Municipal and industrial fire brigades need to put a large jet on burning tanks, warehouses and tunnels without a crew at the nozzle. They have asked us for a tracked firefighting robot with a water cannon. An operator drives and aims it by radio, with a video picture. It drags its charged hose into place, stands still to throw, and works from the distance that its throw allows, outside the flames. It comes in a service van and passes ordinary doors. If it dies, the crew pulls it out.

We build special vehicles. We have sheet-metal, welding, machining, assembly and paint shops, and regular suppliers of castings, forgings, mouldings, extrusions, gears, springs, rubber, electronics and surface treatment.

| Need | Target or limit |
|---|---|
| Volume | 100 a year |
| Water | 40 L/s at 8 bar; waterway sound at 10 bar |
| Throw | 50 m or more; also a wide fog |
| Aim | at least 40° to each side, and from 35° to 60° up |
| Hose and nozzle connections | G 2 1/2; two inlets |
| Hose drag | 1,500 N |
| Ground | 30° slope with 100 kg on deck; 100 mm kerb |
| Speed on the level | 1 m/s |
| Length × width × height | 1,300 × 900 × 1,400 mm, aerials included |
| Mass | 270 kg at most |
| Load on deck | 1,000 N |
| Recovery pull when dead | 3,000 N |
| Electrical | 48 V, to suit brigade chargers; 2.2 kW of motors in all |
| Endurance | 30 min dragging hose plus 90 min standing and aiming |
| Protection | IP65 |
| Works cost | €15,000 |

---

**What the jet and the hose ask of the ground**

Water at 8 bar leaves at about 40 m/s, so 40 kg/s pushes back with 1,600 N. The hose pulls with 1,500 N. The robot drags first and throws afterwards, so I treat these as separate cases.

Both cases need weight. With a grip of 0.7, a 1,500 N pull takes 1,500 / (0.7 × 9.81) = 218 kg, while the limit is 270. I aim for 230 kg. A welded aluminium hull would save mass that the tracks need, and it costs more, so the hull is mild steel.

I let the nozzle aim from 30° to 70°. At 30° the recoil pushes back with 1,386 N and down with 800 N. The tracks bear on 786 mm of ground and the tilt axis is 590 mm up. The recoil tips the robot about the rear sprockets with 1,386 × 0.59 = 818 N m. Weight and the downward push hold it with about 1,270 N m, if the centre of mass lies mid-track. The price is that it can't fire flat.

**Driving a sprocket that swings**

A rigid track frame is cheapest, but a 100 mm drop puts 230 × 9.81 × 0.1 = 226 J into rubber and electronics. I therefore spring every wheel that bears on the ground. On each side a rear arm carries the sprocket. Two bell cranks back to back carry a two-roller bogie each and share one soft spring. A front arm carries road wheels and idlers.

The sprung sprocket raises the question of where the motor goes. A 92 mm wide reducer on the arm's outer face would reach 305 + 61 + 92 = 458 mm from the centreline, which makes 916 mm overall and misses the door. So the gear motors lie dry in the hull, each with its shaft on the rear arm's pivot, and a 10B chain runs down the arm. The chain's centres stay at 198.4 mm however the arm swings.

A 1,000 W motor at 3,000 rpm gives 3.18 N m; through 30:1 at 90% that is 86 N m. The track's cord runs at a radius of 76.4 mm. The hose needs 1,500 / 2 × 0.0764 = 57 N m a side, or 66 with a rolling resistance of a tenth of the weight. A 30° slope with 100 kg aboard needs 62, or 73 with rolling. The chain sees 86 / 0.0382 = 2.25 kN.

The drive shaft runs in two 6005 bearings inside a 60 mm steel tube, and the rear arm swings on the outside of that tube. Two circlips on the tube take the arm's side load.

The arms are pairs of laser-cut plates with reamed or bored holes, S355 of 6 and 8 mm at the cranks and front arm, and 15 mm aluminium at the rear arm, where bearings need depth. At 100 robots a year no forging die pays. The arms turn on acetal bushes, which run without grease. Front and rear arms use the same damper, with a 58 N/mm spring. At full stroke that spring sees about 1,000 MPa, so its wire must be silicon-chromium, shot-peened and preset; the model only says spring steel yet.

**Keeping the track on**

As the front arm rises, the track's path shortens by an estimated 14 mm. A fixed screw adjuster would leave that as slack against lugs only 15 mm high. I float the idler on a 106 N/mm die spring instead. It presses with 20 × 106 = 2,120 N at rest, and still with 636 N at the front end of its travel. The idler moves 14 mm forward and 17 mm back. The nut on its guide rod stands clear in service; it holds the spring during assembly and draws the idler back for fitting the track.

**One water loop instead of two**

The water must cross a pan and a tilt joint. A twin loop round the nozzle balances the pressure thrust, but needs a second tilt swivel. With the cost limit I take a single loop on the right and let ball bearings carry the thrust, 1 MPa × 3,860 mm² = 3.9 kN at the 70.1 mm seal bore. The loop's bore is 64 mm, and 60 in the swivels, where 40 L/s run at 14 m/s.

The bends have a 58 mm radius. A 70 mm tube bent to the usual 1.5 diameters needs 105 mm and would spread the loop, so the waterway is A356, sand-cast round cores. Riser and loop bend in different planes; cast apart and welded, each lies on its own parting plane. At 10 bar a 7 mm wall carries 1 × 32 / 7 = 4.6 MPa.

Pan and tilt use the same swivel unit: a steel worm on a bought 54-tooth bronze wheel. Its lead angle of 4.8° locks by itself at rest, so neither axis has a brake; if it creeps in tests under the shaking jet, the motors need brakes. The jet passes 12 mm from the pan axis and asks 1,386 × 0.012 = 17 N m, besides friction, of the 65 available. It passes through the tilt axis, so tilting mainly lifts the nozzle: about 12 kg at 0.2 m is 24 N m of 80. Without power, a spanner on the worm's tail aims the nozzle.

In the nozzle, a fixed baffle leaves a 4.6 mm gap round a 92 mm mouth, about 1,300 mm². An actuator slides the outer sleeve 30 mm to change fog into jet. A union nut lets the nozzle come off without turning.

**A dry hull under a wet deck**

The tub's 8 mm sides carry the arms' pivots. Their seats are machined after welding, in one set-up, so that weld distortion doesn't tilt the axles. A cast lid frame holds the deck and takes the monitor's four M10 screws in two ribs.

Inside are a 48 V, 60 Ah battery in front, motor drivers between the gear motors, and a shelf of converters and fuses above. Two stop buttons in series feed the contactor's coil, and without power the brakes close. A knob frees them for towing. Cables to the lid lie in loops, so it can be lifted and unplugged. Two cables to the moving monitor hang in slack loops.

Assembly runs from the welded hull to drive tubes, motors and the inner halves of the rear arms, then each suspension as a bench-built unit, the outer halves, tracks, electrics, lid and monitor.

**Check against the brief**

- Water: with all 8 bar at the nozzle, the gap needs a discharge coefficient of 0.77 for 40 L/s; losses in the bends, the swivels and the nozzle's own stem support raise that. They must be summed before release, and the stem lengthened to widen the gap accordingly. Flow, throw, fog and tightness at 10 bar are to be tested.
- Aim: met, 45° to each side and 30° to 70°.
- Connections: met, G 2 1/2 at both inlets and the nozzle.
- Hose drag: met in torque. It needs a grip of 0.66, so a wet, smooth floor will defeat it; to be tested. Even at the full 270 kg it would need 0.57, so I ask the buyer whether 1,500 N must hold on such a floor. A level pull at the inlet, 498 mm up, also tips the robot back with 747 N m against the weight's 887, so the front grows light. A snag that pulls with 887 / 0.498 = 1,780 N would turn it over. The robot therefore comes with a loose webbing strap, 1.5 m long and rated for 3,000 N like the tow eye. A bow shackle, which also takes a tow rope, hangs it in the eye, and its noose grips the hose 2 m behind the coupling, so that the hose between them stays slack. The eye is 150 mm up, where 1,500 N tips with only 225 N m, and a snag would need 887 / 0.15 = 5,900 N to turn the robot over, far more than the tracks can grip. The strap meets a track when it swings about 50° aside. Before release it must be tried on a wet hose, which it has to hold, and in tight turns, where strap and slack hose have to stay clear of the tracks. Like the hose, the strap isn't in the model.
- Slope: met in torque; grip to be tested. Kerb: 120 mm lies under the tub; climbing to be tested.
- Speed: met, 150 rpm × 0.48 m = 1.2 m/s running light.
- Size: met, 1,135 × 803 × 1,250 mm. Mass: met, at an estimated 230 kg.
- Deck: met. 1,000 N on a 100 mm strip across the 220 mm window gives 132 MPa in 5 mm under the tread grooves; 6061-T6 yields at 240.
- Recovery: the eye's net section sees 12.5 MPa; the 4 mm wall behind it isn't proven. Its bending must be worked out, a backing plate added if it yields, and the wall pull-tested, also aslant, as the hose's strap loads it in turns.
- Electrical: met, 48 V and 2 × 1,000 + 90 + 60 + 25 = 2,175 W.
- Endurance: met on paper. 50 A for half an hour and 5 A for 90 minutes use 32.5 of 60 Ah.
- IP65: to be tested.
- Radio and video: aboard; range to be tested.
- Cost: not costed; quotes have to show whether €15,000 holds. Shared swivels and dampers, sand castings, laser-cut plates and bought gear motors serve it.

Some weak spots stay open. There is no heat shield; the radiant heat at throwing distance must be worked out to show if one is needed. The battery comes out only after 24 lid screws; I ask the buyer if that will do. The monitor's motor bridges suit moves of seconds and would overheat in a steady run, so they need heat sinks. The idler has only a few millimetres left for track stretch in its worst pose; if the supplier expects more, its slots must grow. Each chain shoe takes up at most 13² / 2 × (1 / 112 + 1 / 86) = 1.7 mm of slack, 0.3% of the chain's 635 mm, so a worn chain must be replaced early unless the arm gets a tensioner with more reach.

design.py (build123d, millimetres) builds the pieces and their assembly, and ends with product, the parts list, where each made piece names the folder of its shop programs. Its other words: bodies: what moves as one, the first standing still; joins: how the copies of a body hold; joints: a tree, each at 0 in the pose drawn; stops: copies that meet at the end of a range; loops: pins that close a linkage; couples: gears, screws, belts and cables; followers: pushed along until they touch; rolls: how it runs on the floor; springs: their two ends; cables: drawn only; order: each copy with the way it comes from, and how far; show: about six seconds of the product at work; along: threaded on before the wire is fixed; carries: the load of its use; yearly: how many are made in a year; spec: the ratings, loads, sizes and flows of such a product; drives: what moves each axis; tools: tool points with their payload. Part 1 of 6:

FILE: design.py
"""Tracked firefighting robot with an electric 40 L/s monitor. x is forward, the right side is -y."""
import math
from contextlib import contextmanager
from functools import cache

from build123d import *


def polar(r, angle, about=(0, 0)):
    return (about[0] + r * math.cos(math.radians(angle)), about[1] + r * math.sin(math.radians(angle)))


def heading(a, b):
    return math.degrees(math.atan2(b[1] - a[1], b[0] - a[0]))


def less(a, b):
    return (a[0] - b[0], a[1] - b[1])


# ---------------------------------------------------------------- threads and stock parts
PITCH = {3: 0.5, 4: 0.7, 5: 0.8, 6: 1, 8: 1.25, 10: 1.5, 12: 1.75, 16: 2}
TAP_DRILL = {3: 2.5, 4: 3.3, 5: 4.2, 6: 5, 8: 6.8, 10: 8.5, 12: 10.2, 16: 14, 20: 18.5, 13.16: 11.8}  # M20 is fine, 1.5
CLEAR = {3: 3.4, 4: 4.5, 5: 5.5, 6: 6.6, 8: 9, 10: 11, 12: 13.5, 16: 17.5}
CAP_HEAD = {3: (5.5, 2.5), 4: (7, 3), 5: (8.5, 4), 6: (10, 5), 8: (13, 6), 10: (16, 8), 12: (18, 10), 16: (24, 14)}  # ISO 4762: head, key
BUTTON_HEAD = {3: (5.7, 2), 4: (7.6, 2.5), 5: (9.5, 3), 6: (10.5, 4), 8: (14, 5), 10: (17.5, 6)}  # ISO 7380: head, key
FLANGE_HEAD = {6: (13.6, 1.2), 8: (17.8, 1.5)}  # ISO 7380-2: the flange under a button head
SUNK_HEAD = 2.24  # ISO 10642: head over thread
DRILL_POINT = 140
HOSE_THREAD, HOSE_PITCH = 75.18, 2.309  # G 2 1/2
PORT_THREAD, PORT_PITCH = 13.16, 1.337  # G 1/4
WHEEL_BEARING = (15, 32, 9)  # 6002, sealed
SHAFT_BEARING = (25, 47, 12)  # 6005, sealed
WORM_BEARING = (12, 32, 10)  # 6201, sealed
SWIVEL_BEARING = (70, 100, 16)  # 61914, sealed
WHEEL_SEAT, SHAFT_SEAT, SWIVEL_SEAT = (bearing[1] - 0.02 for bearing in (WHEEL_BEARING, SHAFT_BEARING, SWIVEL_BEARING))  # N7
SHAFT_JOURNAL, WORM_JOURNAL = (bearing[0] + 0.01 for bearing in (SHAFT_BEARING, WORM_BEARING))  # k6
SHAFT_SLIDE = SHAFT_BEARING[0] - 0.02  # g6, under reducer, seal and chain wheel
LEAD_IN = 0.5
SEAT_LEAD, SEAL_LEAD = (0.8, 0.8), (0.8, 2.2)  # width and depth of the cone at a bearing seat, and at a bore that an O-ring enters
PLAY, END_PLAY = 0.1, 0.4  # off the shaft in a running fit; off a flange that bears on a coated plate
SMALL_TIGHT, TIGHT, LARGE_TIGHT = 0.035, 0.05, 0.08  # on the shaft in a press fit: up to 13 mm, up to 40 mm and above
SNUG, BUSH_ROOM = 0.05, 0.1  # off a pin in a reamed hole; what pressing and damp take from the bore of an acetal bush
DRAFT, BLEND = 2, 4  # of castings
SLOPE = math.tan(math.radians(DRAFT))
FOAM_SHEET, GASKET, HOSE_GASKET = 3, 2, 3  # closed-cell foam as cut and as squeezed; solid rubber
LIMITER = {d: 2 * d for d in (4, 6, 8, 10)}  # rings in a gasket's holes, through which the screws clamp
EDGE = 1  # chamfer of milled covers

# ---------------------------------------------------------------- hull
HULL_REAR, HULL_FRONT, HULL_HALF, HULL_TOP = -312, 443, 180, 361
HULL_LENGTH, HULL_MID = HULL_FRONT - HULL_REAR, (HULL_FRONT + HULL_REAR) / 2
SKIN, SKIN_BEND, SKIN_RETURN = 3, 5, 160
SKIRT_REAR, SKIRT_FRONT, SKIRT_STEP = 252, 208, (-108, -76)
BULKHEAD, RIM, RIM_WIDTH = 5, 6, 28
TUB_HALF = HULL_HALF - SKIN
TUB_REAR, TUB_FRONT = HULL_REAR + SKIN + BULKHEAD, HULL_FRONT - SKIN - BULKHEAD
TUB_BOTTOM, TUB_TOP, TUB_NOSE_TOP = 120, 272, 232
TUB_SIDE, PAN, PAN_BEND, CORNER_POST = 8, 4, 4, 20
TUB_INSIDE, FLOOR = TUB_HALF - TUB_SIDE, TUB_BOTTOM + PAN
FRAME_FOOT, FRAME_SKIRT, FRAME_CHAMFER = HULL_TOP + GASKET, 21, 34
FRAME_HEIGHT = FRAME_SKIRT + FRAME_CHAMFER
FRAME_FLANGE, FRAME_WINDOW, FRAME_RIB = 18, 70, 40
FRAME_SCREW_INSET, FRAME_SCREW_SEAT, FRAME_SCREW_PITCH = 14, 22, 84
RECESS_X, RECESS_Y = (-202, -40, 128, 315), (-96, 0, 96)
RECESS_LENGTH, RECESS_SHORT, RECESS_INSET, RECESS_FLOOR = 98, 66, 31, 41
DECK, DECK_INSET, DECK_SCREW_INSET = 6, 36, 48
DECK_TOP = FRAME_FOOT + FRAME_HEIGHT + GASKET + DECK
TREAD_PITCH, TREAD_GROOVE, TREAD_DEPTH, TREAD_REAR, TREAD_COUNT = 80, 4, 1, 52, (4, 3)
PANEL, PANEL_HALF, PANEL_MARGIN = 4, 158, 10
FRONT_PANEL, REAR_PANEL = (212, 348), (256, 356)  # lower and upper edge
LAMP_Y, LAMP_Z, LAMP_WINDOW, LAMP_EARS = 80, 282, (68, 54), 88
CAMERA_FACE, CAMERA_SCREWS, LENS = 44, 28, 16
BUTTON_Y, BUTTON_Z, BUTTON_HOLE = 45, 318, 22.3
STOP_AT = (-108, 305)  # on the rear panel, on the side away from the hose
RELEASE_AT = (0, 296)  # the knob that frees both brakes of a dead robot
TOW_EYE_AT, TOW_EYE, TOW_EYE_FOOT = (-334, 150), (44, 20, 10), (128, 200)  # low on the tub's rear wall: outside, hole and thickness; lower and upper end
SOCKET_AT, DECK_GLAND_AT, BREATHER_AT = (108, 305), (-226, 78), (-228, 30)
MAST_AT = (-197, 127)
MAST_TUBE, MAST_TOP_TUBE, MAST_COLLAR, MAST_HEAD, MAST_TOP, WHIP_TOP = (28, 3), (20, 2), 820, 885, 937, 1250
MAST_FOOT, MAST_SOCKET = 6, 20
MAST_SEAL, MAST_GROOVE = 26.5, (2.7, 23.2)  # O-ring 20 x 2 above the set screw: its height, the groove's width and root
MAST_THREAD = (-DECK - GASKET - 2, -DECK - GASKET - FRAME_FLANGE)

# ---------------------------------------------------------------- inside the hull
FLOOR_BAR, FLOOR_BAR_Y = (30, 12), 60
BATTERY, BATTERY_X = (290, 280, 200), 245
PAD_SHEET, PAD, PAD_WIDTH = 10, 7, 20  # as cut and as squeezed
BATTERY_STOP, BATTERY_STOPS = (TUB_INSIDE - BATTERY[1] / 2 - 1, 70), (BATTERY_X - 105, BATTERY_X + 105)  # width and height; places
STRAP, STRAP_WIDTH, STRAP_FOOT = 3, 40, 19
DRIVER_BARS = (-135, 45)
BATTERY_BARS = tuple(BATTERY_X + k * (BATTERY[0] / 2 + STRAP_FOOT) for k in (-1, 1))
SHELF, PILLAR = 4, 150
DRIVER_SHELF_Z = FLOOR + FLOOR_BAR[1]
UPPER_SHELF_Z = DRIVER_SHELF_Z + SHELF + PILLAR
UPPER_SHELF_X, UPPER_SHELF_HALF, SHELF_WAY = (-235, 62), 142, ((-75, 0), (70, 80))
DRIVER, DRIVER_Y = (150, 44, 95), 25
MODULES = {  # length, width, height; place on the upper shelf
    "Converter 24 V": ((100, 66, 32), (-162, 104)), "Converter 12 V": ((64, 60, 28), (-175, 5)), "Contactor": ((52, 48, 52), (-70, -112)),
    "Fuse box": ((90, 28, 30), (-173, -100)), "Radio receiver": ((56, 44, 20), (15, -105)), "Video transmitter": ((56, 44, 22), (15, -20)),
    "Converter fuse": ((56, 28, 30), (-186, -55)), "Branch breaker": ((56, 28, 30), (-186, 53))}
MODULE_EAR, MODULE_SOCKET = 7, 6
BOARD, BOARD_INSET, BOARD_HOLE, STANDOFF = (120, 80, 1.6), 5, 3.2, 10
VEHICLE_BOARD_AT = (-28, 92)

# ---------------------------------------------------------------- running gear: points are (x, z); u is outward from the track's middle
TRACK_Y, TRACK_WIDTH, TRACK_PITCH, TRACK_LINKS = 305, 150, 60, 39
BELT, CORD, CLEAT = 14, 6, 10
LUG_U, LUG_HEIGHT, LUG_TAPER = (18, 36), 15, 3
RUN = BELT + CLEAT
SPROCKET_TEETH, SPROCKET_HALF, SPROCKET_HOLE = 8, 36, 20
SPROCKET_R = SPROCKET_TEETH * TRACK_PITCH / (2 * math.pi) - CORD
IDLER_R, ROAD_WHEEL_R, ROLLER_R = 73, 63, 32
WHEEL_HOLE, WHEEL_HUB, WHEEL_RIM, WHEEL_WEB, WHEEL_TYRE = 30, 44, 30, (10, 22), 5
HUB_WIDTH, WHEEL_U = 32, 40
BEARING_GAP = HUB_WIDTH - 2 * WHEEL_BEARING[2]
CHAIN_PITCH, CHAIN_TEETH, CHAIN_LINKS, CHAIN_U = 15.875, 15, 40, 68  # ISO 606 10B-1
CHAIN_WHEEL_WIDTH, CHAIN_WHEEL_TIP, CHAIN_WHEEL_HUB, CHAIN_TOOTH, CHAIN_ROLLER, CHAIN_PLATE = 20, 83, 57, 9.1, 10.16, 14.7
ARM_LENGTH = (CHAIN_LINKS - CHAIN_TEETH) / 2 * CHAIN_PITCH
REAR_PIVOT, CROSS_PIVOT, FRONT_PIVOT = (-232, 188), (0, 160), (238, 162)
ARM_ANGLE = 180 + math.degrees(math.asin((REAR_PIVOT[1] - RUN - SPROCKET_R) / ARM_LENGTH))
SPROCKET_AT = polar(ARM_LENGTH, ARM_ANGLE, REAR_PIVOT)
SHAFT_TURN, AXLE_TURN = ARM_ANGLE + 90, ARM_ANGLE + 90 - 180 / CHAIN_TEETH
IDLER_AT, ROAD_WHEEL_AT, CARRIER_AT = (469, 216), (379, RUN + ROAD_WHEEL_R), (-43, 310)
CROWN = (160, -669, 1000)  # the upper run arches between carrier and idler
BOGIE_PIVOT, BOGIE_HALF, BOGIE_STOP, BOGIE_SWING = (125, 89), 54, 18, 15
ROLLER_DROP = BOGIE_PIVOT[1] - RUN - ROLLER_R
DAMPER, DAMPER_STROKE, DAMPER_EYE, DAMPER_THREAD, DAMPER_NUT = 150, 26, 21.6, (28, 1.5), 6
SPRING_SEAT, SPRING_LENGTH, SEAT_D, SEAT_SPIGOT = 28, 98, 42, 28
COILS = {"Spring": (40, 5, 8, 124), "Arm spring": (42, 6.5, 7, 113)}  # outside, wire, active coils, free length: 18 N/mm between the cross arms, 58 N/mm at front and rear arm
HORN_AT, HORN_KNEE = (DAMPER / 2, 243), (76, 222)
BEAM_EYE = (188, 236)
FRONT_EYE = polar(DAMPER, -4, BEAM_EYE)
REAR_EYE_ALONG, REAR_DAMPER_U = 160, -104
REAR_EYE = polar(REAR_EYE_ALONG, ARM_ANGLE, REAR_PIVOT)
HULL_EYE = polar(DAMPER, 56, REAR_EYE)
BEAM_POSTS, BEAM_HOLES, BEAM_HOLE = ((-124, 198), (118, 204)), ((-43, 182), (-43, 152)), 5
BEAM_HEEL = (*polar(30, -63, REAR_PIVOT), 22)  # behind the rear arm: the rear rocker lands on it before its roller reaches the drive tube
# The idler floats on the recoil spring, which keeps the track taut: it goes forward as the front arm rises, and gives way to a stone or to the rising rear arm.
# The ends of the arm's slots stop it; all this lies between the front arm's plates
IDLER_TRAVEL, RECOIL_ANGLE, IDLER_JOURNAL, FRONT_POST = (-17, 14), 215, 20, (447, 149)
RECOIL_SPRING = (49, 26, 95)  # ISO 10243, for a hole of 50 and a rod of 25: outside, inside and fitted length; on the stop it is pressed 32%, of the 37.5% that it bears
AXLE_FLAT, FLAT_LENGTH, SEAT_RIM, SEAT_GUIDE, SPRING_POST = 11, 54, 6.5, 33.5, (30, 24)  # the post's diameter, and its size over the flats
ROD_D, ROD_END, ROD_COLLAR, ROD_TAIL = 14, (12, 22), (20, 3), (12, 58)  # diameter and length of the end that is pressed in, of the collar and of the thread
ROD_LENGTH = RECOIL_SPRING[2] + 2 * SEAT_RIM
NUT_GAP = IDLER_TRAVEL[1] + 1  # in service the guide rod's nut stays clear of the spring post over the whole travel
ROD_NUT = ROD_LENGTH + SPRING_POST[1] + NUT_GAP
SPRING_POST_AT = polar(AXLE_FLAT + ROD_LENGTH + SPRING_POST[1] / 2, RECOIL_ANGLE, IDLER_AT)
ARM_PLATE, BEAM_PLATE, REAR_PLATE = 6, 8, 15
INNER_ARM_U, OUTER_ARM_U, ROCKER_U, FRONT_ARM_U, BEAM_U, REAR_ARM_U = 18, 26, 38, 26, 36, 46  # inner faces of each pair of plates
CASE_U, CASE_DEPTH, CASE_WALL, CASE_R = REAR_ARM_U + REAR_PLATE, 32, 3, (55, 51)
CHAIN_GUIDES = ((76, 22), (76, -22))
CASE_SCREWS, CASE_BOSS = (*CHAIN_GUIDES, (52, 0), (124, 0)), 12
CASE_FLOOR, CASE_HUB_ROOM, CASE_PLAY = 7, 62, 0.3
SHOE_ALONG, SHOE_WIDTH, SHOE_SPAN, SHOE_CORNER, SHOE_CROWN, SHOE_TRAVEL = 112, 28, (19.5, 49), 3.5, 60, 13
SHOE_HEIGHT, SHOE_WEB, SHOE_PEG, SHOE_PEG_Y, SHOE_SPRING = CASE_DEPTH - CASE_WALL - 2 * CASE_PLAY, 6.5, 7, 24, (10, 1)
ARM_POSTS, POST_D, POST_SPIGOT = ((100, 30), (100, -30)), 30, (18, 6)  # they make one frame of the rear arm's two plates
PIN_D, STUB_D, SHAFT_D, TUBE_D = 10, 25, SHAFT_BEARING[0], 60
SHAFT_SHOULDER, AXLE_D, AXLE_HOLE, SLEEVE_OUTSIDE = 31, 26, 15.2, 16
TIE_D, TIE_SEAT, TIE_END = 22, 18, ROCKER_U - 2
STUB_SHOULDER, STUB_PILOT, CARRIER_FOOT, CARRIER_SHOULDER, CARRIER_PILOT = 45, 28, 36, 24, 22
STUB_PAD = (60, 6)  # welded to the tub, and then faced and bored square to the drive tube's seat
STUB_WASHER, CARRIER_WASHER = (45, 17, 6), (35, 13, 5)  # DIN 6340
TUBE_FLANGE, TUBE_PILOT, TUBE_BORE, TUBE_BOLTS = (104, 10), 58, 40, 85
WALL_U = TUB_HALF - TRACK_Y
INNER_BEARING_Z, SHAFT_INSIDE, SHAFT_COLLAR = 2, 112, 14  # from the tub's outer face
KEY, LONG_KEY, SHORT_KEY = (8, 7, 4), 50, 18  # DIN 6885: width, height, depth in the shaft
END_CAP, AXLE_CAP = (38, 6), (22, 6)
REDUCER, REDUCER_OFFSET, DRIVE_MOTOR = (120, 144, 92), 50, (80, 200)  # size 050
BRAKE_LEVER, BRAKE_LUG, BRAKE_CABLE = 274, 259, -8  # the hand release under the motor and the lug for its cable's sheath, from the shaft; the cable's height
PINS = {  # each goes through both its plates and ends flush
    "Inner arm pin": 2 * (INNER_ARM_U + ARM_PLATE), "Outer arm pin": 2 * (OUTER_ARM_U + ARM_PLATE), "Bogie pin": 2 * (ROCKER_U + ARM_PLATE)}
EYE_HALF, REAR_PIN_D, SHOULDER_SCREW, BOSS_SOCKET = 11, 12, 40, (13, 20)  # the rear damper's pins stand free, so they are thicker and sit deep
FRONT_PIN_D = REAR_PIN_D  # the front arm takes the same damper as the rear arm, with its bump stop
DAMPER_BOSS, BOSS_PILOT = (24, REAR_DAMPER_U - EYE_HALF - WALL_U), (18, TUB_SIDE + 4)  # diameter and length
DAMPER_POST, POST_THREAD, POST_FLATS = (26, -CASE_U - REAR_DAMPER_U - EYE_HALF), (20, 1.5), (22, 8)  # the thread's diameter and pitch
POST_FOOT = (36, 10)
SHOULDER_SINK = SHOULDER_SCREW - 2 * EYE_HALF
SLEEVES = {  # outside, bore, length
    **{f"{arm} sleeve": (SLEEVE_OUTSIDE, pin + 2 * PLAY, u - EYE_HALF)
       for arm, u, pin in (("Inner arm", INNER_ARM_U, PIN_D), ("Outer arm", OUTER_ARM_U, PIN_D), ("Front arm", FRONT_ARM_U, FRONT_PIN_D), ("Beam", BEAM_U, FRONT_PIN_D))},
    "Roller spacer": (20, AXLE_HOLE, ROCKER_U - HUB_WIDTH / 2), "Chain guide": (17, 12.4, CASE_DEPTH - CASE_FLOOR - 2 * CASE_PLAY),
    "Bearing spacer": (20, AXLE_HOLE, BEARING_GAP), "Wheel washer": (20, AXLE_HOLE, WHEEL_U - FRONT_ARM_U - BEAM_PLATE), "Carrier spacer": (20, AXLE_HOLE, 2 * WHEEL_U),
    "Chain spacer": (SHAFT_SHOULDER, 25.2, CHAIN_U - REAR_ARM_U - SHAFT_BEARING[2])}
BUSHES = {  # acetal, which runs without grease: bore, seat, length, flange diameter, gap that the flange fills
    "Bogie bush": (PIN_D, 14, 14, 17, ROCKER_U - TIE_END),
    "Hub bush": (STUB_D, 30, ARM_PLATE, 38, OUTER_ARM_U - INNER_ARM_U - ARM_PLATE), "Long hub bush": (STUB_D, 30, ARM_PLATE, 38, BEAM_U - OUTER_ARM_U - ARM_PLATE),
    "Front arm bush": (STUB_D, 30, BEAM_PLATE, 38, BEAM_U - FRONT_ARM_U - BEAM_PLATE), "Rear arm bush": (TUBE_D, 66, REAR_PLATE, 74, REAR_ARM_U - BEAM_U - BEAM_PLATE)}

# ---------------------------------------------------------------- monitor
PAN_X, PAN_Z, PAN_RANGE = -66, 620, 45
TILT_AT, TILT_Y, ELEVATION, TILT_RANGE, TILT_WORM_ANGLE = (77, 590), -111, 30, 40, 70
PIPE, WATERWAY, BEND, BAR_Z = 78, 64, 58, 752
MAIN_PIPE, MAIN_WAY, INLET_Z, COLUMN = 108, 90, 498, 112
FORK_X, FORK_JOINT, FORK_ANGLE, BRANCH, BRANCH_LENGTH = -319, 26, 27, 88, 157
PLINTH_X, PLINTH_HALF, PLINTH_HEIGHT, FOOT_X, FOOT_HALF, FOOT_HEIGHT = (-128, 27), 65, 52, (-212, -148), 106, 32
MONITOR_BOLTS = ((-180, 86), (-180, -86), (4, 44), (4, -44))
MONITOR_BOLT_SEAT = 26
FOOT_RECESS, FOOT_RECESS_AT = (40, 16, 2.5), (-175, 14)  # length, height and depth; x, and height over the deck
LUG_Y, LUG_WIDTH, LUG_THICK, LUG_TOP = (-31, -124), 38, 15, 864
GAUGE_SEAT, GAUGE_LEAN, GAUGE_RIB, RIB_SCREWS = (-36, 129), 22, 26, ((-46, 60), (-46, 90))
WELD_PILOT, BUSH_LENGTH, BUSH_DEPTH, MALE_LENGTH = (70, 3), 30, 24.5, 22
PLUG_FLANGE, PLUG_HEXAGON = (80, 5), (46, 9)
# swivel: z runs with the water from the worm's plane, y toward the worm
HOUSING_D, HOUSING_Z, HOUSING_END, HOUSING_TOP, CHAMBER, HOUSING_BOLTS = 140, (-24, 32), 64, 90, 114, 127
WORM_MODULE, WORM_TEETH, WORM_D, WORM_LENGTH, WORM_WHEEL_WIDTH, WORM_HUB_HALF = 2, 54, 24, 44, 16, 11
WORM_Y, WORM_LEAD = (WORM_MODULE * WORM_TEETH + WORM_D) / 2, math.pi * WORM_MODULE
WORM_HUB_D, WORM_WHEEL_D = 84, 113
NIPPLE_AT, GREASE_WAY = (12, 78), (3, 16)
WORM_SHOULDERS, CAP_THREAD, CAP_DEPTH, SPANNER_HOLE, HOUSING_MOUTH = (-40, 57), (36, 1.5), 11, 4.2, 93
CRANK_HEXAGON, CAP_LENGTH, WORM_SEAL, WORM_SEAL_SEAT = (10, 10), 34, (22, 12, 7), 14  # flats and length of the worm's tail; the lip seal, and how far out in the cap it seats
SPUR_MODULE, SPUR_TEETH, SPUR_FACE, SPUR_LENGTH, BACKLASH = 1.5, 38, 10, 23, 0.1
MOTOR_Y = WORM_Y + SPUR_MODULE * SPUR_TEETH
GEAR_BOX_HALF, GEAR_BOX_DEPTH, GEAR_BOX_FLOOR, GEAR_POCKET, GEAR_BOX_SCREWS, GEAR_COVER = 35, 36, 10, 63, 34, 4
GEAR_SEAT, GEAR_BOX_SEAT, GEAR_BOX_HOLE = WORM_SHOULDERS[1] + WORM_BEARING[2] - HOUSING_END, WORM_BEARING[1] + 0.1, 27
SPIGOT_TAIL, SPIGOT_FLANGE, SPIGOT_PILOT, SPIGOT_BOLTS = -44, (33.5, 42), 10, 98
SPIGOT_BORE, SPIGOT_SHOULDER, TAIL_PLAY = 60, 77, 0.3
SEAT_FLANGE, ELBOW_FLANGE, SEAL_BORE, CLIP_ROOM = 12, 15, SWIVEL_BEARING[0] + PLAY, (93, 21)
SEAL_GROOVE, WEEP_HOLE = (65.1, 4), 3  # O-ring 65 x 3
LINER_SEAT, LINER_FLANGE = (75, -SPIGOT_TAIL - WORM_HUB_HALF - CLIP_ROOM[1] + 1), (82, 1.5)  # of the sleeve that the turning O-ring runs in: diameter and length
WHEEL_BORE = SWIVEL_BEARING[0] + 0.08
SMALL_KEY, WHEEL_KEY = (4, 4, 2.5), (6, 6, 3.2)
SENSOR_X, SENSOR_Z, SENSOR_TIP, SENSOR_BLOCK, STOP_TONGUE = 12, 49.5, 62, (64, 14, 25), (8, 58.5)  # the tongue's width, and its tip from the axis
SENSOR_ANGLE = math.degrees(math.asin(SENSOR_X / SENSOR_TIP))
LOOP_SPAN = math.dist((PAN_X, BAR_Z), TILT_AT)
LOOP_JOINT_Y = TILT_Y + HOUSING_Z[0] - 11
NOZZLE_Y, OUTLET_LENGTH = 12, 105
# nozzle: z from the tilt axis
NIPPLE_THREAD, UNION_D, UNION_Z, NOZZLE_SEAT = (7.5, 19), 94, (112, 137), 138
COLLAR_D, COLLAR, TAIL_THREAD, UNION_SLOTS = 72, 4, (68, 1.5), (8, 3.5, 14)  # the slots' width, depth and length
BARREL, BARREL_Z, THROAT, MOUTH = 130, (148, 262), 60, 92
SLEEVE_D, SLEEVE_Z, SLEEVE_STROKE, SLEEVE_THREAD = 160, (150, 258), 30, (144, 2)
RING_D, RING_END, BAFFLE_D, BAFFLE_Z, TIP_D, TIP_END = 180, 279, 110, (248, 272, 308), 50, 362
BAFFLE_SLOTS = (6, 4, 12)
TAIL_LUGS, TIP_FLATS, STEM_FLATS, STEM_FLATS_Z = (8, 5, 12), (46, 12), (15, 16), 228  # the lugs' width, height and length; spanner size and length of the flats
SPIDER, SPIDER_ARM, STEM_D, STEM_HOLE = (66, 14), 6, 18, 12.2
SLEEVE_BORE, BARREL_SEAL, GUIDE_BAND, GUIDE_BANDS = BARREL + 0.4, 220, (10, 1.5), (182, 248)
ACTUATOR_R, BRACKET, BRACKET_BOLTS, SLEEVE_LUG_Z, SLEEVE_FLAT = 105, 10, 110, (226, 250), 78
ACTUATOR_HOOD = (22, 53, 82)  # over its switches and terminals: width, height over the axis, length
# control box
BOX_X, BOX_HALF, BOX_BOTTOM, BOX_REAR_HEIGHT, BOX_SLOPE, BOX_SHEET, BOX_LID, BOX_RIM = (-470, -315), 55, 566, 106, 5, 2, 3, (4, 11)
BOX_LENGTH = BOX_X[1] - BOX_X[0]
BOX_BOSSES = ((-400, 38), (-400, -38), (-332, 0))
BOX_SWITCH_AT, BOX_BUTTONS, BOX_AERIAL_AT = (115, 80), (38, 72, 106), (128, 26)
BOX_STOP_AT = (32, 78)  # a second stop button on the far side, 644 above the ground and clear of the tracks
BOX_SIDE_SCREWS = [(x, 19) for x in (24, BOX_LENGTH - 24)]
BOX_SOCKETS = ((-26, 55), (26, 55), (0, 28))  # y and height: tilt and nozzle, pan, supply
BOX_BOARD_X = BOX_LENGTH / 2


# ================================================================ features
LOW = (Align.CENTER, Align.CENTER, Align.MIN)
HIGH = (Align.CENTER, Align.CENTER, Align.MAX)


def spot(origin, z_dir, x_dir=None):
    return Plane(origin, x_dir=x_dir, z_dir=z_dir).location


def on_top(points, z):
    return [Location((*p, z)) for p in points]


def underneath(points, z):
    return [spot((*p, z), (0, 0, -1)) for p in points]


def circle_of(diameter, angles, about=(0, 0)):
    return [polar(diameter / 2, a, about) for a in angles]


def corners(width, height, about=(0, 0)):
    return [(about[0] + i * width / 2, about[1] + k * height / 2) for i in (-1, 1) for k in (-1, 1)]


def outline(points, plane=Plane.XY):
    face = Face(Wire.make_polygon([(*p, 0) for p in points]))
    return plane * (face if face.normal_at().Z > 0 else -face)


def tangents(circles):
    """The angle of the outward normal where a string, led anticlockwise round circles (x, y, r), leaves each; a negative r is a hollow."""
    return [heading(a, b) - math.degrees(math.acos((a[2] - b[2]) / math.dist(a[:2], b[:2]))) for a, b in zip(circles, [*circles[1:], circles[0]])]


def string(circles):
    turns, edges = tangents(circles), []
    for k, c in enumerate(circles):
        come, go, after = turns[k - 1], turns[k], circles[(k + 1) % len(circles)]
        sweep_angle = (go - come) % 360 if c[2] > 0 else -((come - go) % 360)
        if c[2]:
            edges.append(Edge.make_three_point_arc(*[polar(c[2], come + f * sweep_angle, c) for f in (0, 0.5, 1)]))
        edges.append(Edge.make_line(polar(c[2], go, c), polar(after[2], go, after)))
    return Wire(edges)


def wrap(*circles, plane=Plane.XY):
    """The face inside that string."""
    return plane * Face(string(circles))


def slot(a, b, width):
    return wrap((*a, width / 2), (*b, width / 2))


def turned(outside, inside=(), start=0, lead=LEAD_IN):
    """Half section of a turned piece. Steps are (diameter, to z), or (diameter, diameter, to z) for a cone; square outer corners get a lead-in."""
    def run(steps):
        points, z = [], start
        for *d, to in steps:
            points += [(d[0] / 2, z), (d[-1] / 2, to)]
            z = to
        return points
    raw = run(outside) + run(inside or [(0, outside[-1][-1])])[::-1]
    raw = [p for p, q in zip(raw, raw[1:] + raw[:1]) if math.dist(p, q) > 1e-6]
    points = []
    for before, p, after in zip(raw[-1:] + raw[:-1], raw, raw[1:] + raw[:1]):
        come, go = Vector(*p) - Vector(*before), Vector(*after) - Vector(*p)
        size = min(lead, 0.3 * come.length, 0.3 * go.length)
        if p[0] and size > 0.1 and come.normalized().cross(go.normalized()).Z > 0.999:
            points += [tuple(Vector(*p) - come.normalized() * size)[:2], tuple(Vector(*p) + go.normalized() * size)[:2]]
        else:
            points.append(p)
    return outline(points, Plane.XZ)


def cut(tool, places):
    with Locations(*places):
        add(tool, mode=Mode.SUBTRACT)


def hole(places, d, depth):
    """Holes that run along -z of each place."""
    cut(Solid.make_cylinder(d / 2, depth, Plane((0, 0, -depth))), places)


def tapped(places, d, depth, pitch=None):
    """Blind threads, with the tap drill's run-out and point."""
    core, end = TAP_DRILL[d] / 2, depth + 2.5 * (pitch or PITCH[d])
    point = core / math.tan(math.radians(DRILL_POINT / 2))
    cut(Solid.revolve(outline([(0, 0), (0, -end - point), (core, -end), (core, -depth), (d / 2, -depth), (d / 2, 0)], Plane.XZ), 360, Axis.Z), places)


def countersink(places, d, depth):
    head, r = SUNK_HEAD * d / 2, CLEAR[d] / 2
    cut(Solid.revolve(outline([(0, 0), (0, -depth), (r, -depth), (r, r - head), (head, 0)], Plane.XZ), 360, Axis.Z), places)


def lead_in(places, d, lead=SEAT_LEAD):
    cut(Solid.make_cone(d / 2, d / 2 + lead[0], lead[1], Plane((0, 0, -lead[1]))), places)


def hexagon(flats, z=0):
    return outline(circle_of(flats / math.cos(math.pi / 6), range(0, 360, 60)), Plane.XY.offset(z))


def spanner_slots(d, count, size, z, way):
    """Round-bottomed slots in a rim, from its face at z along way."""
    width, depth, length = size
    foot = d / 2 - depth + width / 2
    extrude([Pos(0, 0, z) * slot(polar(foot, a), polar(foot + width, a), width) for a in range(0, 360, 360 // count)], amount=length, dir=(0, 0, way), mode=Mode.SUBTRACT)


def spanner_flats(d, size, z):
    """On both sides of y, from z upward."""
    flats, length = size
    with Locations(*[(0, k * (flats + d) / 2, z) for k in (-1, 1)]):
        Box(d, d, length, align=LOW, mode=Mode.SUBTRACT)


def groove(z, width, root, outside):
    revolve(outline([(root / 2, z), (outside / 2, z), (outside / 2, z + width), (root / 2, z + width)], Plane.XZ), Axis.Z, mode=Mode.SUBTRACT)


def keyseat(d, middle, length, key):
    """A DIN 6885 keyseat on the +x side of a shaft along z."""
    ends = (length - key[0]) / 2
    extrude(Plane.YZ.offset(d / 2 - key[2]) * slot((0, middle - ends), (0, middle + ends), key[0]), amount=key[1], mode=Mode.SUBTRACT)


def keyway_top(d, key):
    return d / 2 + key[1] - key[2] + 0.3


def keyway(d, key):
    Box(keyway_top(d, key), key[0], 400, align=(Align.MIN, Align.CENTER, Align.CENTER), mode=Mode.SUBTRACT)


def half_tooth(module, count, r):
    """Half the angle that an involute tooth of 20 degrees spans at that radius."""
    pitch, pressure = module * count / 2, math.radians(20)
    roll = math.acos(min(pitch * math.cos(pressure) / r, 1))
    return math.degrees((math.pi * module - 2 * BACKLASH) / (4 * pitch) + math.tan(pressure) - pressure - math.tan(roll) + roll)


def teeth(module, count):
    """A spur gear's outline, with a tooth on +x."""
    pitch = module * count / 2
    tip, root = pitch + module, pitch - 1.25 * module
    edges, step = [], 360 / count
    for k in range(count):
        up, down = ([polar(r, k * step + way * half_tooth(module, count, r)) for r in (root, pitch, tip)] for way in (-1, 1))
        edges += [Edge.make_three_point_arc(*up), Edge.make_line(up[2], down[2]), Edge.make_three_point_arc(*down[::-1]),
                  Edge.make_line(down[0], polar(root, (k + 1) * step - half_tooth(module, count, root)))]
    return Face(Wire(edges))


def rounded_box(length, width, r, about=(0, 0), z=0):
    a, b, c, d = corners(length - 2 * r, width - 2 * r, about)
    return wrap((*a, r), (*c, r), (*d, r), (*b, r), plane=Plane.XY.offset(z))


def folded(points, thickness, radius, plane):
    """Section of a strip with square bends of that inner radius, whose middle runs through the points."""
    points = [Vector(*p) for p in points]
    ways = [(b - a).normalized() for a, b in zip(points, points[1:])]
    middle, sides = radius + thickness / 2, []
    for side in (thickness / 2, -thickness / 2):
        shifts = [Vector(-w.Y, w.X) * side for w in ways]
        edges, last = [], points[0] + shifts[0]
        for k, corner in enumerate(points[1:-1]):
            begin, end, centre = corner - ways[k] * middle + shifts[k], corner + ways[k + 1] * middle + shifts[k + 1], corner + (ways[k + 1] - ways[k]) * middle
            edges += [Edge.make_line(last, begin), Edge.make_three_point_arc(begin, centre + (corner - centre).normalized() * (begin - centre).length, end)]
            last = end
        sides.append([*edges, Edge.make_line(last, points[-1] + shifts[-1])])
    ends = [Edge.make_line(sides[0][k] @ t, sides[1][k] @ t) for k, t in ((0, 0), (-1, 1))]
    return plane * Face(Wire([*sides[0], *sides[1], *ends]))


# ================================================================ standard parts
def hex_socket(key, top, depth):
    extrude(hexagon(key, top), amount=-depth, mode=Mode.SUBTRACT)


def make_screw(standard, d, length):
    tip = [(0, -length), (d / 2 - min(0.12 * d, 0.6), -length), (d / 2, min(0.12 * d, 0.6) - length)]
    with BuildPart() as screw:
        if standard == "ISO4762":
            head, key = CAP_HEAD[d]
            revolve(outline([*tip, (d / 2, 0), (head / 2, 0), (head / 2, 0.9 * d), (0.45 * head, d), (0, d)], Plane.XZ), Axis.Z)
            hex_socket(key, d, 0.55 * d)
        elif standard.startswith("ISO7380"):
            head, key = BUTTON_HEAD[d]
            revolve(outline([*tip, (d / 2, 0), (head / 2, 0), (head / 2, 0.08 * d), (0.45 * head, 0.22 * d), (0.35 * head, 0.42 * d), (0.62 * key, 0.55 * d), (0, 0.55 * d)], Plane.XZ), Axis.Z)
            if standard == "ISO7380-2":
                Cylinder(FLANGE_HEAD[d][0] / 2, FLANGE_HEAD[d][1], align=LOW)
            hex_socket(key, 0.55 * d, 0.33 * d)
        elif standard == "ISO10642":
            revolve(outline([*tip, (d / 2, (1 - SUNK_HEAD) * d / 2), (SUNK_HEAD * d / 2, 0), (0, 0)], Plane.XZ), Axis.Z)
            hex_socket(BUTTON_HEAD[d][1], 0, 0.44 * d)
        else:
            revolve(outline([*tip, (d / 2, 0), (0, 0)], Plane.XZ), Axis.Z)
            hex_socket(d / 2, 0, 0.45 * d)
    return screw.part


def make_stud(d, length):
    with BuildPart() as stud:
        revolve(turned([(d, 0)], start=-length), Axis.Z)
    return stud.part


def make_shoulder_screw():
    """ISO 7379, 12 mm shoulder; z = 0 where it seats."""
    top = SHOULDER_SCREW + 8
    with BuildPart() as screw:
        revolve(turned([(10, -3), (7.9, 0), (REAR_PIN_D - 0.03, SHOULDER_SCREW), (18, top)], start=-16, lead=0.25), Axis.Z)
        hex_socket(6, top, 4.9)
    return screw.part


def make_grease_nipple():
    """DIN 71412 C, M6; its head looks along x."""
    with BuildPart() as nipple:
        revolve(turned([(6, 0)], start=-5.5), Axis.Z)
        extrude(Rot(0, 0, 30) * hexagon(9), amount=12.5)
        add(round_body([(6, 4.9, 5.9), (4.9, 7.3), (4.9, 6.5, 8.3), (6.5, 9.4), (6.5, 3.2, 12)], 4, spot((0, 0, 8), (1, 0, 0))))
    return nipple.part


def make_nut(d, flats, height, dome=0):
    with BuildPart() as nut:
        extrude(hexagon(flats), amount=height)
        revolve(turned([(flats, 1.16 * flats, 0.8), (1.16 * flats, height - 0.8), (1.16 * flats, flats, height)], lead=0), Axis.Z, mode=Mode.INTERSECT)
        if dome:
            revolve(turned([(12.3, 9.8), (12.3, 10.7, 12.9), (10.7, 6.2, 15.2), (6.2, 0.5, dome)], start=height, lead=0), Axis.Z)
        Cylinder(d / 2, 9.6 if dome else height, align=LOW, mode=Mode.SUBTRACT)
    return nut.part


def make_lock_nut():
    """ISO 7040 M12, with its nylon insert."""
    with BuildPart() as nut:
        add(make_nut(12, 18, 10.8))
        revolve(turned([(16.9, 14.4, 14.4)], [(12, 14.4)], start=10.8, lead=0), Axis.Z)
    return nut.part


def make_ring(outside, bore, length, lead=0.0):
    with BuildPart() as ring:
        revolve(turned([(outside, length)], [(bore, length)], lead=lead), Axis.Z)
    return ring.part


def make_limiter(d):
    return make_ring(LIMITER[d], CLEAR[d], GASKET)


def make_inner_ring(bore, outside, width):
    return make_ring(bore + 0.32 * (outside - bore), bore, width, 0.3)


def make_outer_ring(bore, outside, width):
    split, shield = bore + 0.32 * (outside - bore) + 0.06, outside - 0.3 * (outside - bore)
    with BuildPart() as ring:
        revolve(turned([(outside, width)], [(shield, 0.3), (split, width - 0.3), (shield, width)], lead=0.3), Axis.Z)
    return ring.part


def make_o_ring(bore, cord):
    with BuildPart() as ring:
        Torus((bore + cord) / 2, cord / 2)
    return ring.part


def make_circlip(root, outside, thickness):
    with BuildPart() as clip:
        add(make_ring(outside, root, thickness))
        Box(outside, 4, 4 * thickness, align=(Align.MAX, Align.CENTER, Align.CENTER), mode=Mode.SUBTRACT)
    return clip.part


def make_key(key, length):
    """Lies along z, with its underside on x = 0."""
    with BuildPart() as part:
        extrude(Plane.YZ * slot((0, (key[0] - length) / 2), (0, (length - key[0]) / 2), key[0]), amount=key[1])
    return part.part


def make_square_key(key, length):
    """Bears over its whole length."""
    with BuildPart() as part:
        Box(key[1], key[0], length, align=(Align.MIN, Align.CENTER, Align.CENTER))
    return part.part


def make_standoff(d, flats, length, stud):
    with BuildPart() as standoff:
        extrude(hexagon(flats), amount=length)
        Cylinder(d / 2, stud, align=HIGH)
        hole(on_top([(0, 0)], length), d, 2.4 * d)
    return standoff.part


def make_round_unit(steps, start, bore=0):
    """A bought unit that is round about z; z = 0 is the face that seats."""
    with BuildPart() as unit:
        revolve(turned(steps, [(bore, steps[-1][-1])] if bore else (), start=start, lead=0.8), Axis.Z)
    return unit.part


# ================================================================ running gear
TRACK_LOOP = [(*SPROCKET_AT, SPROCKET_R), (*ROAD_WHEEL_AT, ROAD_WHEEL_R), (*IDLER_AT, IDLER_R), CROWN, (*CARRIER_AT, ROLLER_R)]


def make_track():
    """Cord-reinforced rubber track: cleats outside, two rows of drive and guide lugs inside, whose sloping sides lead the wheels in."""
    def grown(by):
        return [(x, z, r + by) for x, z, r in TRACK_LOOP]
    cord = string(grown(CORD))
    first = SPROCKET_R + CORD
    first *= math.radians((AXLE_TURN - tangents(TRACK_LOOP)[-1]) % (360 / SPROCKET_TEETH))
    links = []
    for k in range(TRACK_LINKS):
        along = (first / cord.length + k / TRACK_LINKS) % 1
        links.append(Plane(cord @ along, x_dir=cord % along, z_dir=(0, 0, 1)))
    out = CORD - BELT
    def blocks(foot, top, y0, y1):
        return [outline([(-foot / 2, y0), (foot / 2, y0), (top / 2, y1), (-top / 2, y1)], link) for link in links]
    wide = LUG_U[1] - LUG_U[0]
    lug = Solid.make_loft([Wire.make_rect(*size, Plane.XZ.offset(-y)) for size, y in (((25, wide), CORD - 2), ((9, wide - 2 * LUG_TAPER), CORD + LUG_HEIGHT))], ruled=True)
    with BuildPart() as track:
        extrude(Face(string(grown(BELT)), [string(grown(0))]), amount=TRACK_WIDTH / 2, both=True)
        extrude(blocks(20, 9, out + 3, out - CLEAT), amount=TRACK_WIDTH / 2, both=True)
        extrude(blocks(40, 27, out + 5, out - CLEAT + 1), amount=TRACK_WIDTH / 5, both=True)
        add([link.location * Pos(0, 0, k * sum(LUG_U) / 2) * lug for link in links for k in (-1, 1)])
    return track.part


def make_beam_plate():
    """Ties the three pivots of one side together. The rockers land on its lower edge, which ends the cross arms' rocking."""
    crest = BEAM_POSTS[1]
    with BuildPart() as plate:
        extrude(wrap((*REAR_PIVOT, 40), BEAM_HEEL, (-191, 145, -8), (-42, 106, -38), (*CROSS_PIVOT, 26), (116, 97, -60), (205, 99, -36), (*FRONT_PIVOT, 35),
                     (208, 213, -12), (*BEAM_EYE, 11), (146, 228, -11), (*crest, 17), (-4, 246, -60)), amount=BEAM_PLATE)
        windows = [slot((-162, 183), (-99, 176), 17), slot((-71, 172), (-36, 169), 14), slot((41, 172), (102, 186), 17), slot((140, 185), (187, 174), 17),
                   wrap((168, 214, 3), (183, 211, 3), (181, 220, 3))]
        extrude(windows, amount=BEAM_PLATE, mode=Mode.SUBTRACT)
        hole(on_top([REAR_PIVOT], BEAM_PLATE), TUBE_D + 0.3, BEAM_PLATE)
        hole(on_top([CROSS_PIVOT, FRONT_PIVOT], BEAM_PLATE), STUB_D, BEAM_PLATE)
        lead_in(on_top([CROSS_PIVOT, FRONT_PIVOT], BEAM_PLATE) + underneath([CROSS_PIVOT, FRONT_PIVOT], 0), STUB_D)
        hole(on_top([*BEAM_POSTS, BEAM_EYE], BEAM_PLATE), PIN_D, BEAM_PLATE)
        hole(on_top(BEAM_HOLES, BEAM_PLATE), BEAM_HOLE, BEAM_PLATE)
    return plate.part

def make_front_arm_plate():
    """Carries the road wheel and the idler, whose axle slides in the slot; its nose clears the lugs with the idler right back."""
    room = 0.15
    back, ahead = (polar(-along, RECOIL_ANGLE, IDLER_AT) for along in (IDLER_TRAVEL[0] + room, IDLER_TRAVEL[1] - room))
    with BuildPart() as plate:
        extrude(wrap((*FRONT_PIVOT, 32), (338, 114, -16), (*ROAD_WHEEL_AT, 22), (*FRONT_POST, 12), (*ahead, 22), (434, 216, 16), (395, 211, -18), (378, 204, -10),
                     (*FRONT_EYE, 11), (321, 200, -6)), amount=BEAM_PLATE)
        windows = [slot((299, 162), (366, 162), 15), wrap((341, 200, 3), (352, 200, 3), (342, 208, 3)), slot(back, ahead, IDLER_JOURNAL + 2 * room)]
        extrude(windows, amount=BEAM_PLATE, mode=Mode.SUBTRACT)
        hole(on_top([FRONT_PIVOT], BEAM_PLATE), BUSHES["Front arm bush"][1], BEAM_PLATE)
        hole(on_top([ROAD_WHEEL_AT], BEAM_PLATE), AXLE_HOLE, BEAM_PLATE)
        hole(on_top([FRONT_EYE, FRONT_POST, SPRING_POST_AT], BEAM_PLATE), PIN_D, BEAM_PLATE)
    return plate.part


def make_cross_arm_plate():
    """A bell crank: the leg carries a bogie, the horn presses on the damper."""
    with BuildPart() as plate:
        extrude(wrap((*CROSS_PIVOT, 23), (16, 113, -16), (*less(BOGIE_PIVOT, (0, 16)), 14), (*BOGIE_PIVOT, 15), (47, 164, -10), (*HORN_KNEE, 15), (*HORN_AT, 13), (52, 233, -9), (6, 202, -15)), amount=ARM_PLATE)
        extrude([slot((36, 137), (101, 96), 12), slot((31, 187), (60, 209), 11)], amount=ARM_PLATE, mode=Mode.SUBTRACT)
        with BuildSketch():  # ends the bogie's swing
            SlotArc(Edge.make_three_point_arc(*[polar(BOGIE_STOP, a - 90, BOGIE_PIVOT) for a in (1 - BOGIE_SWING, 0, BOGIE_SWING - 1)]), PIN_D + 0.5)
        extrude(amount=ARM_PLATE, mode=Mode.SUBTRACT)
        for at, d in ((CROSS_PIVOT, BUSHES["Hub bush"][1]), (BOGIE_PIVOT, TIE_SEAT), (HORN_AT, PIN_D)):
            hole(on_top([at], ARM_PLATE), d, ARM_PLATE)
    return plate.part


def make_arm_tie(u):
    """Pressed into the feet of both plates of a cross arm, so that they take a side load as one frame; it holds the bogie's bushes."""
    seat, end, face = TIE_SEAT + TIGHT, TIE_SEAT - 0.2, u + ARM_PLATE
    with BuildPart() as tie:
        revolve(turned([(end, -face - 1), (end, seat, -face), (seat, -u), (TIE_D, u), (seat, face), (seat, end, face + 1), (end, TIE_END)], [(BUSHES["Bogie bush"][1], TIE_END)], start=-TIE_END), Axis.Z)
    return tie.part


def make_rocker():
    axles = [(k * BOGIE_HALF, -ROLLER_DROP) for k in (-1, 1)]
    with BuildPart() as rocker:
        extrude(wrap((*axles[0], 13), (0, -ROLLER_DROP - 87, -80), (*axles[1], 13), (0, -1, 12)), amount=ARM_PLATE)
        extrude([wrap((k * 19, -17, 2.5), *[(k * 19, -28, 2.5), (k * 38, -29.5, 2.5)][::k]) for k in (-1, 1)], amount=ARM_PLATE, mode=Mode.SUBTRACT)
        hole(on_top([(0, 0), (0, -BOGIE_STOP), *axles], ARM_PLATE), PIN_D, ARM_PLATE)
    return rocker.part


def teardrop(inset=0):
    return wrap((0, 0, CASE_R[0] - inset), (ARM_LENGTH, 0, CASE_R[1] - inset))


def make_rear_arm_plate(inner=False):
    """z = 0 faces the track sprocket. The inner one carries the damper's post, the outer one the chain cover."""
    with BuildPart() as plate:
        extrude(teardrop(), amount=REAR_PLATE)
        hole(on_top([(ARM_LENGTH, 0)], REAR_PLATE), TUBE_BORE, REAR_PLATE)
        countersink(on_top(ARM_POSTS, REAR_PLATE), 10, REAR_PLATE)
        for points, d, depth in (([(0, 0)], BUSHES["Rear arm bush"][1], REAR_PLATE), ([(ARM_LENGTH, 0)], SHAFT_SEAT, SHAFT_BEARING[2]), (ARM_POSTS, *POST_SPIGOT)):
            hole(underneath(points, 0), d, depth)
            lead_in(underneath(points, 0), d)
        if inner:
            hole(on_top([(REAR_EYE_ALONG, 0)], REAR_PLATE), POST_THREAD[0], REAR_PLATE)
        else:
            hole(on_top(CASE_SCREWS, REAR_PLATE), 6, REAR_PLATE)
    return plate.part


def shoe_plan(travel=0, play=0):
    """Seen along the shafts, with y across the arm."""
    inner, outer = SHOE_SPAN[0] - travel, SHOE_SPAN[1]
    return rounded_box(SHOE_WIDTH + play, outer - inner, SHOE_CORNER, (0, (inner + outer) / 2))


def slideways():
    return [Pos(SHOE_ALONG, 0) * Rot(0, 0, turn) * shoe_plan(SHOE_TRAVEL, CASE_PLAY) for turn in (0, 180)]


def make_chain_cover(side):
    """side: 1 for the right one, -1 for the left; the narrow slot along the upper edge lets a spray tube oil the chain."""
    shafts = [(0, 0), (ARM_LENGTH, 0)]
    with BuildPart() as cover:
        extrude(teardrop(), amount=CASE_DEPTH)
        chamfer(cover.edges().group_by(Axis.Z)[-1], EDGE)
        extrude(teardrop(CASE_WALL), amount=CASE_DEPTH - CASE_FLOOR, mode=Mode.SUBTRACT)
        extrude(slideways(), amount=CASE_DEPTH - CASE_WALL, mode=Mode.SUBTRACT)
        hole(underneath(shafts, 0), CASE_HUB_ROOM, CASE_DEPTH - CASE_WALL)
        with Locations(*CASE_SCREWS):
            Cylinder(CASE_BOSS / 2, CASE_DEPTH - CASE_FLOOR, align=LOW)
        extrude(slot((76, -46 * side), (146, -44.5 * side), 4), amount=CASE_DEPTH, mode=Mode.SUBTRACT)
        hole(on_top(shafts, CASE_DEPTH), END_CAP[0] + 2, CASE_WALL)
        hole(on_top(CASE_SCREWS, CASE_DEPTH), CLEAR[6], CASE_DEPTH)
    return cover.part


def make_chain_shoe():
    """Straddles one strand: its crowned leg bears on the chain's plates, its peg takes the spring, and its web runs in the cover."""
    with BuildPart() as shoe:
        extrude(shoe_plan(), amount=SHOE_HEIGHT)
        with BuildSketch():
            Circle(2 * SHOE_SPAN[1])
            with Locations((0, CHAIN_R + CHAIN_PLATE / 2 + SHOE_CROWN)):
                Circle(SHOE_CROWN, mode=Mode.SUBTRACT)
            with Locations((0, SHOE_PEG_Y)):
                Circle(SHOE_PEG / 2, mode=Mode.SUBTRACT)
        extrude(amount=SHOE_HEIGHT - SHOE_WEB, mode=Mode.SUBTRACT)
    return shoe.part


SHOE_HOOK = SHOE_PEG_Y + SHOE_PEG / 2


def make_shoe_spring():
    """As it is stretched along z, with a loop round each peg."""
    outside, wire = SHOE_SPRING
    loop, coils = outside - 1.8 * wire, SHOE_PEG_Y - SHOE_PEG / 2 - wire
    ends = [(0, k * (SHOE_HOOK - loop / 2)) for k in (-1, 1)]
    with BuildPart() as spring:
        revolve(turned([(outside, coils)], [(outside - 2 * wire, coils)], start=-coils, lead=0), Axis.Z)
        extrude(Plane.XZ * (slot(*ends, loop + 1.6 * wire) - slot(*ends, loop)), amount=0.45 * wire, both=True)
    return spring.part


def make_stub_pad():
    """z = 0 on the tub's outer face."""
    d, height = STUB_PAD
    with BuildPart() as pad:
        Cylinder(d / 2, height, align=LOW)
        hole(on_top([(0, 0)], height), STUB_PILOT, height)
        lead_in(on_top([(0, 0)], height), STUB_PILOT)
    return pad.part


def make_pivot_stub():
    """z = 0 on its pad."""
    seat, start = WALL_U + STUB_PAD[1], 0.5 - TUB_SIDE - STUB_PAD[1]
    shoulder, end = -BEAM_U - BEAM_PLATE - seat, BEAM_U + BEAM_PLATE - seat
    with BuildPart() as stub:
        revolve(turned([(STUB_PILOT - PLAY, 0), (STUB_SHOULDER, shoulder), (STUB_D - PLAY, end)], start=start, lead=1), Axis.Z)
        tapped(on_top([(0, 0)], end), 8, 18)
        tapped(underneath([(0, 0)], start), 16, 32)
    return stub.part


def make_carrier_stub():
    """z = 0 on the hull's outer face."""
    shoulder, end = TRACK_Y - HULL_HALF - WHEEL_U - HUB_WIDTH, TRACK_Y - HULL_HALF + WHEEL_U + HUB_WIDTH - 0.5
    start = 0.5 - TUB_SIDE - SKIN
    with BuildPart() as stub:
        revolve(turned([(CARRIER_PILOT - PLAY, 0), (CARRIER_FOOT, shoulder - 8), (CARRIER_SHOULDER, shoulder), (WHEEL_BEARING[0], end)], start=start), Axis.Z)
        tapped(on_top([(0, 0)], end), 8, 18)
        tapped(underneath([(0, 0)], start), 12, 28)
    return stub.part


def make_damper_boss():
    """Carries the pin of the rear damper's upper eye; z = 0 on the tub's outer face. Its socket is blind, which keeps the hull tight."""
    with BuildPart() as boss:
        revolve(turned([(BOSS_PILOT[0] - 0.3, 0), DAMPER_BOSS], start=-BOSS_PILOT[1]), Axis.Z)
        hole(on_top([(0, 0)], DAMPER_BOSS[1]), *BOSS_SOCKET)
    return boss.part


def make_damper_pin():
    """Pressed to the bottom of the boss's socket; z = 0 at its mouth."""
    with BuildPart() as pin:
        revolve(turned([(BOSS_SOCKET[0] + SMALL_TIGHT, 0), (REAR_PIN_D - SNUG, 2 * EYE_HALF)], start=-BOSS_SOCKET[1]), Axis.Z)
        tapped(on_top([(0, 0)], 2 * EYE_HALF), 8, 14)
    return pin.part


def make_damper_post():
    """Carries the rear damper's lower eye; z = 0 on the rear arm. The screw's shoulder stands deep in a socket, so that its thread isn't bent."""
    d, length = DAMPER_POST
    with BuildPart() as post:
        revolve(turned([(POST_THREAD[0], -3), (POST_THREAD[0] - 2.3, 0), POST_FOOT, DAMPER_POST], start=0.5 - REAR_PLATE), Axis.Z)
        spanner_flats(d, POST_FLATS, length - POST_FLATS[1])
        hole(on_top([(0, 0)], length), REAR_PIN_D, SHOULDER_SINK)
        tapped(on_top([(0, 0)], length - SHOULDER_SINK), 10, 18.5)
    return post.part


BORE_CLIP = (40, 49.5, 1.75)  # DIN 472
TUBE_CLIP, TUBE_GROOVE = (57, 69, 2), 2.15  # DIN 471
TUBE_CLIP_U = BEAM_U - END_PLAY - TUBE_CLIP[2]  # a circlip behind each beam plate passes the rear arm's side load into the tube


def make_drive_tube():
    """Carries the drive shaft inside and the beam and rear arm outside; z = 0 on the tub's outer face. The bearings are tight on the shaft, so their seats are H7, and a circlip locates the inner one."""
    end, seat = CASE_U - WALL_U, SHAFT_BEARING[1]
    with BuildPart() as tube:
        revolve(turned([(TUBE_PILOT - PLAY, 0), TUBE_FLANGE, (TUBE_D - PLAY, end)],
                       [(seat, INNER_BEARING_Z + SHAFT_BEARING[2]), (TUBE_BORE, REAR_ARM_U - WALL_U), (seat, end)], start=0.2 - TUB_SIDE), Axis.Z)
        groove(INNER_BEARING_Z - BORE_CLIP[2] - 0.1, BORE_CLIP[2] + 0.1, 0, BORE_CLIP[1])
        for u in (-TUBE_CLIP_U - TUBE_GROOVE, TUBE_CLIP_U):
            groove(u - WALL_U, TUBE_GROOVE, TUBE_CLIP[0], TUBE_CLIP[1])
        hole(on_top(circle_of(TUBE_BOLTS, range(0, 360, 90)), TUBE_FLANGE[1]), CLEAR[8], TUBE_FLANGE[1])
    return tube.part


AXLE_KEYS = (0, CHAIN_U + CHAIN_WHEEL_WIDTH - 0.5 - SHORT_KEY / 2)  # the middles of the long key and of the short one, which is flush with the shaft's end
SHAFT_KEYS = (-TUB_SIDE - REDUCER[2] / 2, AXLE_KEYS[1] - WALL_U)
SHAFT_CLIP = (23.9, 31, 1.2)  # DIN 471


def drive_keyseats(long, short):
    """The chain wheel's keyseat runs out at the shaft's end."""
    keyseat(SHAFT_D, long, LONG_KEY, KEY)
    keyseat(SHAFT_D, short + KEY[0] / 2, SHORT_KEY + 2 * KEY[0], KEY)


def make_drive_shaft():
    """Only the two bearing seats are tight. A screw in the inner end draws the gear motor on, and takes a puller."""
    outer, end, width = REAR_ARM_U - WALL_U, CHAIN_U + CHAIN_WHEEL_WIDTH - WALL_U - 0.5, SHAFT_BEARING[2]
    with BuildPart() as shaft:
        revolve(turned([(SHAFT_SLIDE, INNER_BEARING_Z), (SHAFT_JOURNAL, INNER_BEARING_Z + width), (SHAFT_SHOULDER, outer), (SHAFT_JOURNAL, outer + width), (SHAFT_SLIDE, end)], start=-SHAFT_INSIDE), Axis.Z)
        groove(INNER_BEARING_Z - 1.3, 1.3, SHAFT_CLIP[0], 30)
        drive_keyseats(*SHAFT_KEYS)
        tapped(on_top([(0, 0)], end), 8, 18)
        tapped(underneath([(0, 0)], -SHAFT_INSIDE), 10, 20)
    return shaft.part


def make_sprocket_axle():
    head, end = -REAR_ARM_U - SHAFT_BEARING[2], CHAIN_U + CHAIN_WHEEL_WIDTH - 0.5
    with BuildPart() as axle:
        revolve(turned([(SHAFT_SHOULDER, head), (SHAFT_D, end)], start=head - 5), Axis.Z)
        drive_keyseats(*AXLE_KEYS)
        tapped(on_top([(0, 0)], end), 8, 18)
    return axle.part


def sprocket_pocket():
    floor = SPROCKET_R - LUG_HEIGHT + 2
    return wrap((floor, -4, 5), (SPROCKET_R + 8, -15, 5), (SPROCKET_R + 8, 15, 5), (floor, 4, 5))


def make_track_sprocket():
    """The track lies on its drum; its pockets drive both rows of lugs."""
    pocket = sprocket_pocket()
    with BuildPart() as sprocket:
        revolve(turned([(SHAFT_SHOULDER, -REAR_ARM_U + 2), (44, -SPROCKET_HALF), (2 * SPROCKET_R, SPROCKET_HALF), (44, REAR_ARM_U - 2), (SHAFT_SHOULDER, REAR_ARM_U)], [(SHAFT_D, REAR_ARM_U)], start=-REAR_ARM_U), Axis.Z)
        for u in (LUG_U[0] - 1, -SPROCKET_HALF):
            extrude([Pos(0, 0, u) * Rot(0, 0, k * 360 / SPROCKET_TEETH) * pocket for k in range(SPROCKET_TEETH)], amount=SPROCKET_HALF - LUG_U[0] + 1, mode=Mode.SUBTRACT)
        hole(on_top(circle_of(76, [(k + 0.5) * 360 / SPROCKET_TEETH for k in range(SPROCKET_TEETH)]), SPROCKET_HALF), SPROCKET_HOLE, 2 * SPROCKET_HALF)
        keyway(SHAFT_D, KEY)
    return sprocket.part


HUB_BORE = [(WHEEL_SEAT, WHEEL_BEARING[2]), (28, HUB_WIDTH - WHEEL_BEARING[2]), (WHEEL_SEAT, HUB_WIDTH)]


def wheel_holes(r):
    return circle_of(r + WHEEL_HUB / 2 - 6, range(30, 390, 60))


def make_wheel(r):
    """Idler or road wheel; z = 0 faces the arm, and there its rim guides the track's lugs."""
    with BuildPart() as wheel:
        revolve(turned([(2 * r, WHEEL_RIM), (WHEEL_HUB, HUB_WIDTH)], HUB_BORE), Axis.Z)
        groove(0, WHEEL_WEB[0], WHEEL_HUB, 2 * (r - WHEEL_TYRE))
        groove(WHEEL_WEB[1], HUB_WIDTH, WHEEL_HUB, 2 * (r - WHEEL_TYRE))
        hole(on_top(wheel_holes(r), WHEEL_WEB[1]), WHEEL_HOLE, WHEEL_WEB[1])
    return wheel.part


def make_roller():
    with BuildPart() as roller:
        revolve(turned([(2 * ROLLER_R - 4, 2 * ROLLER_R, 2), (2 * ROLLER_R, HUB_WIDTH - 2), (2 * ROLLER_R, 2 * ROLLER_R - 4, HUB_WIDTH)], HUB_BORE), Axis.Z)
    return roller.part


def spigoted(steps, u, plate):
    """A bar between two plates at u, with a spigot in each and a thread in both ends."""
    end = u + plate - 0.5
    revolve(turned([(PIN_D - SNUG, -u), *steps, (PIN_D - SNUG, end)], start=-end), Axis.Z)
    tapped(on_top([(0, 0)], end) + underneath([(0, 0)], -end), 6, 14)
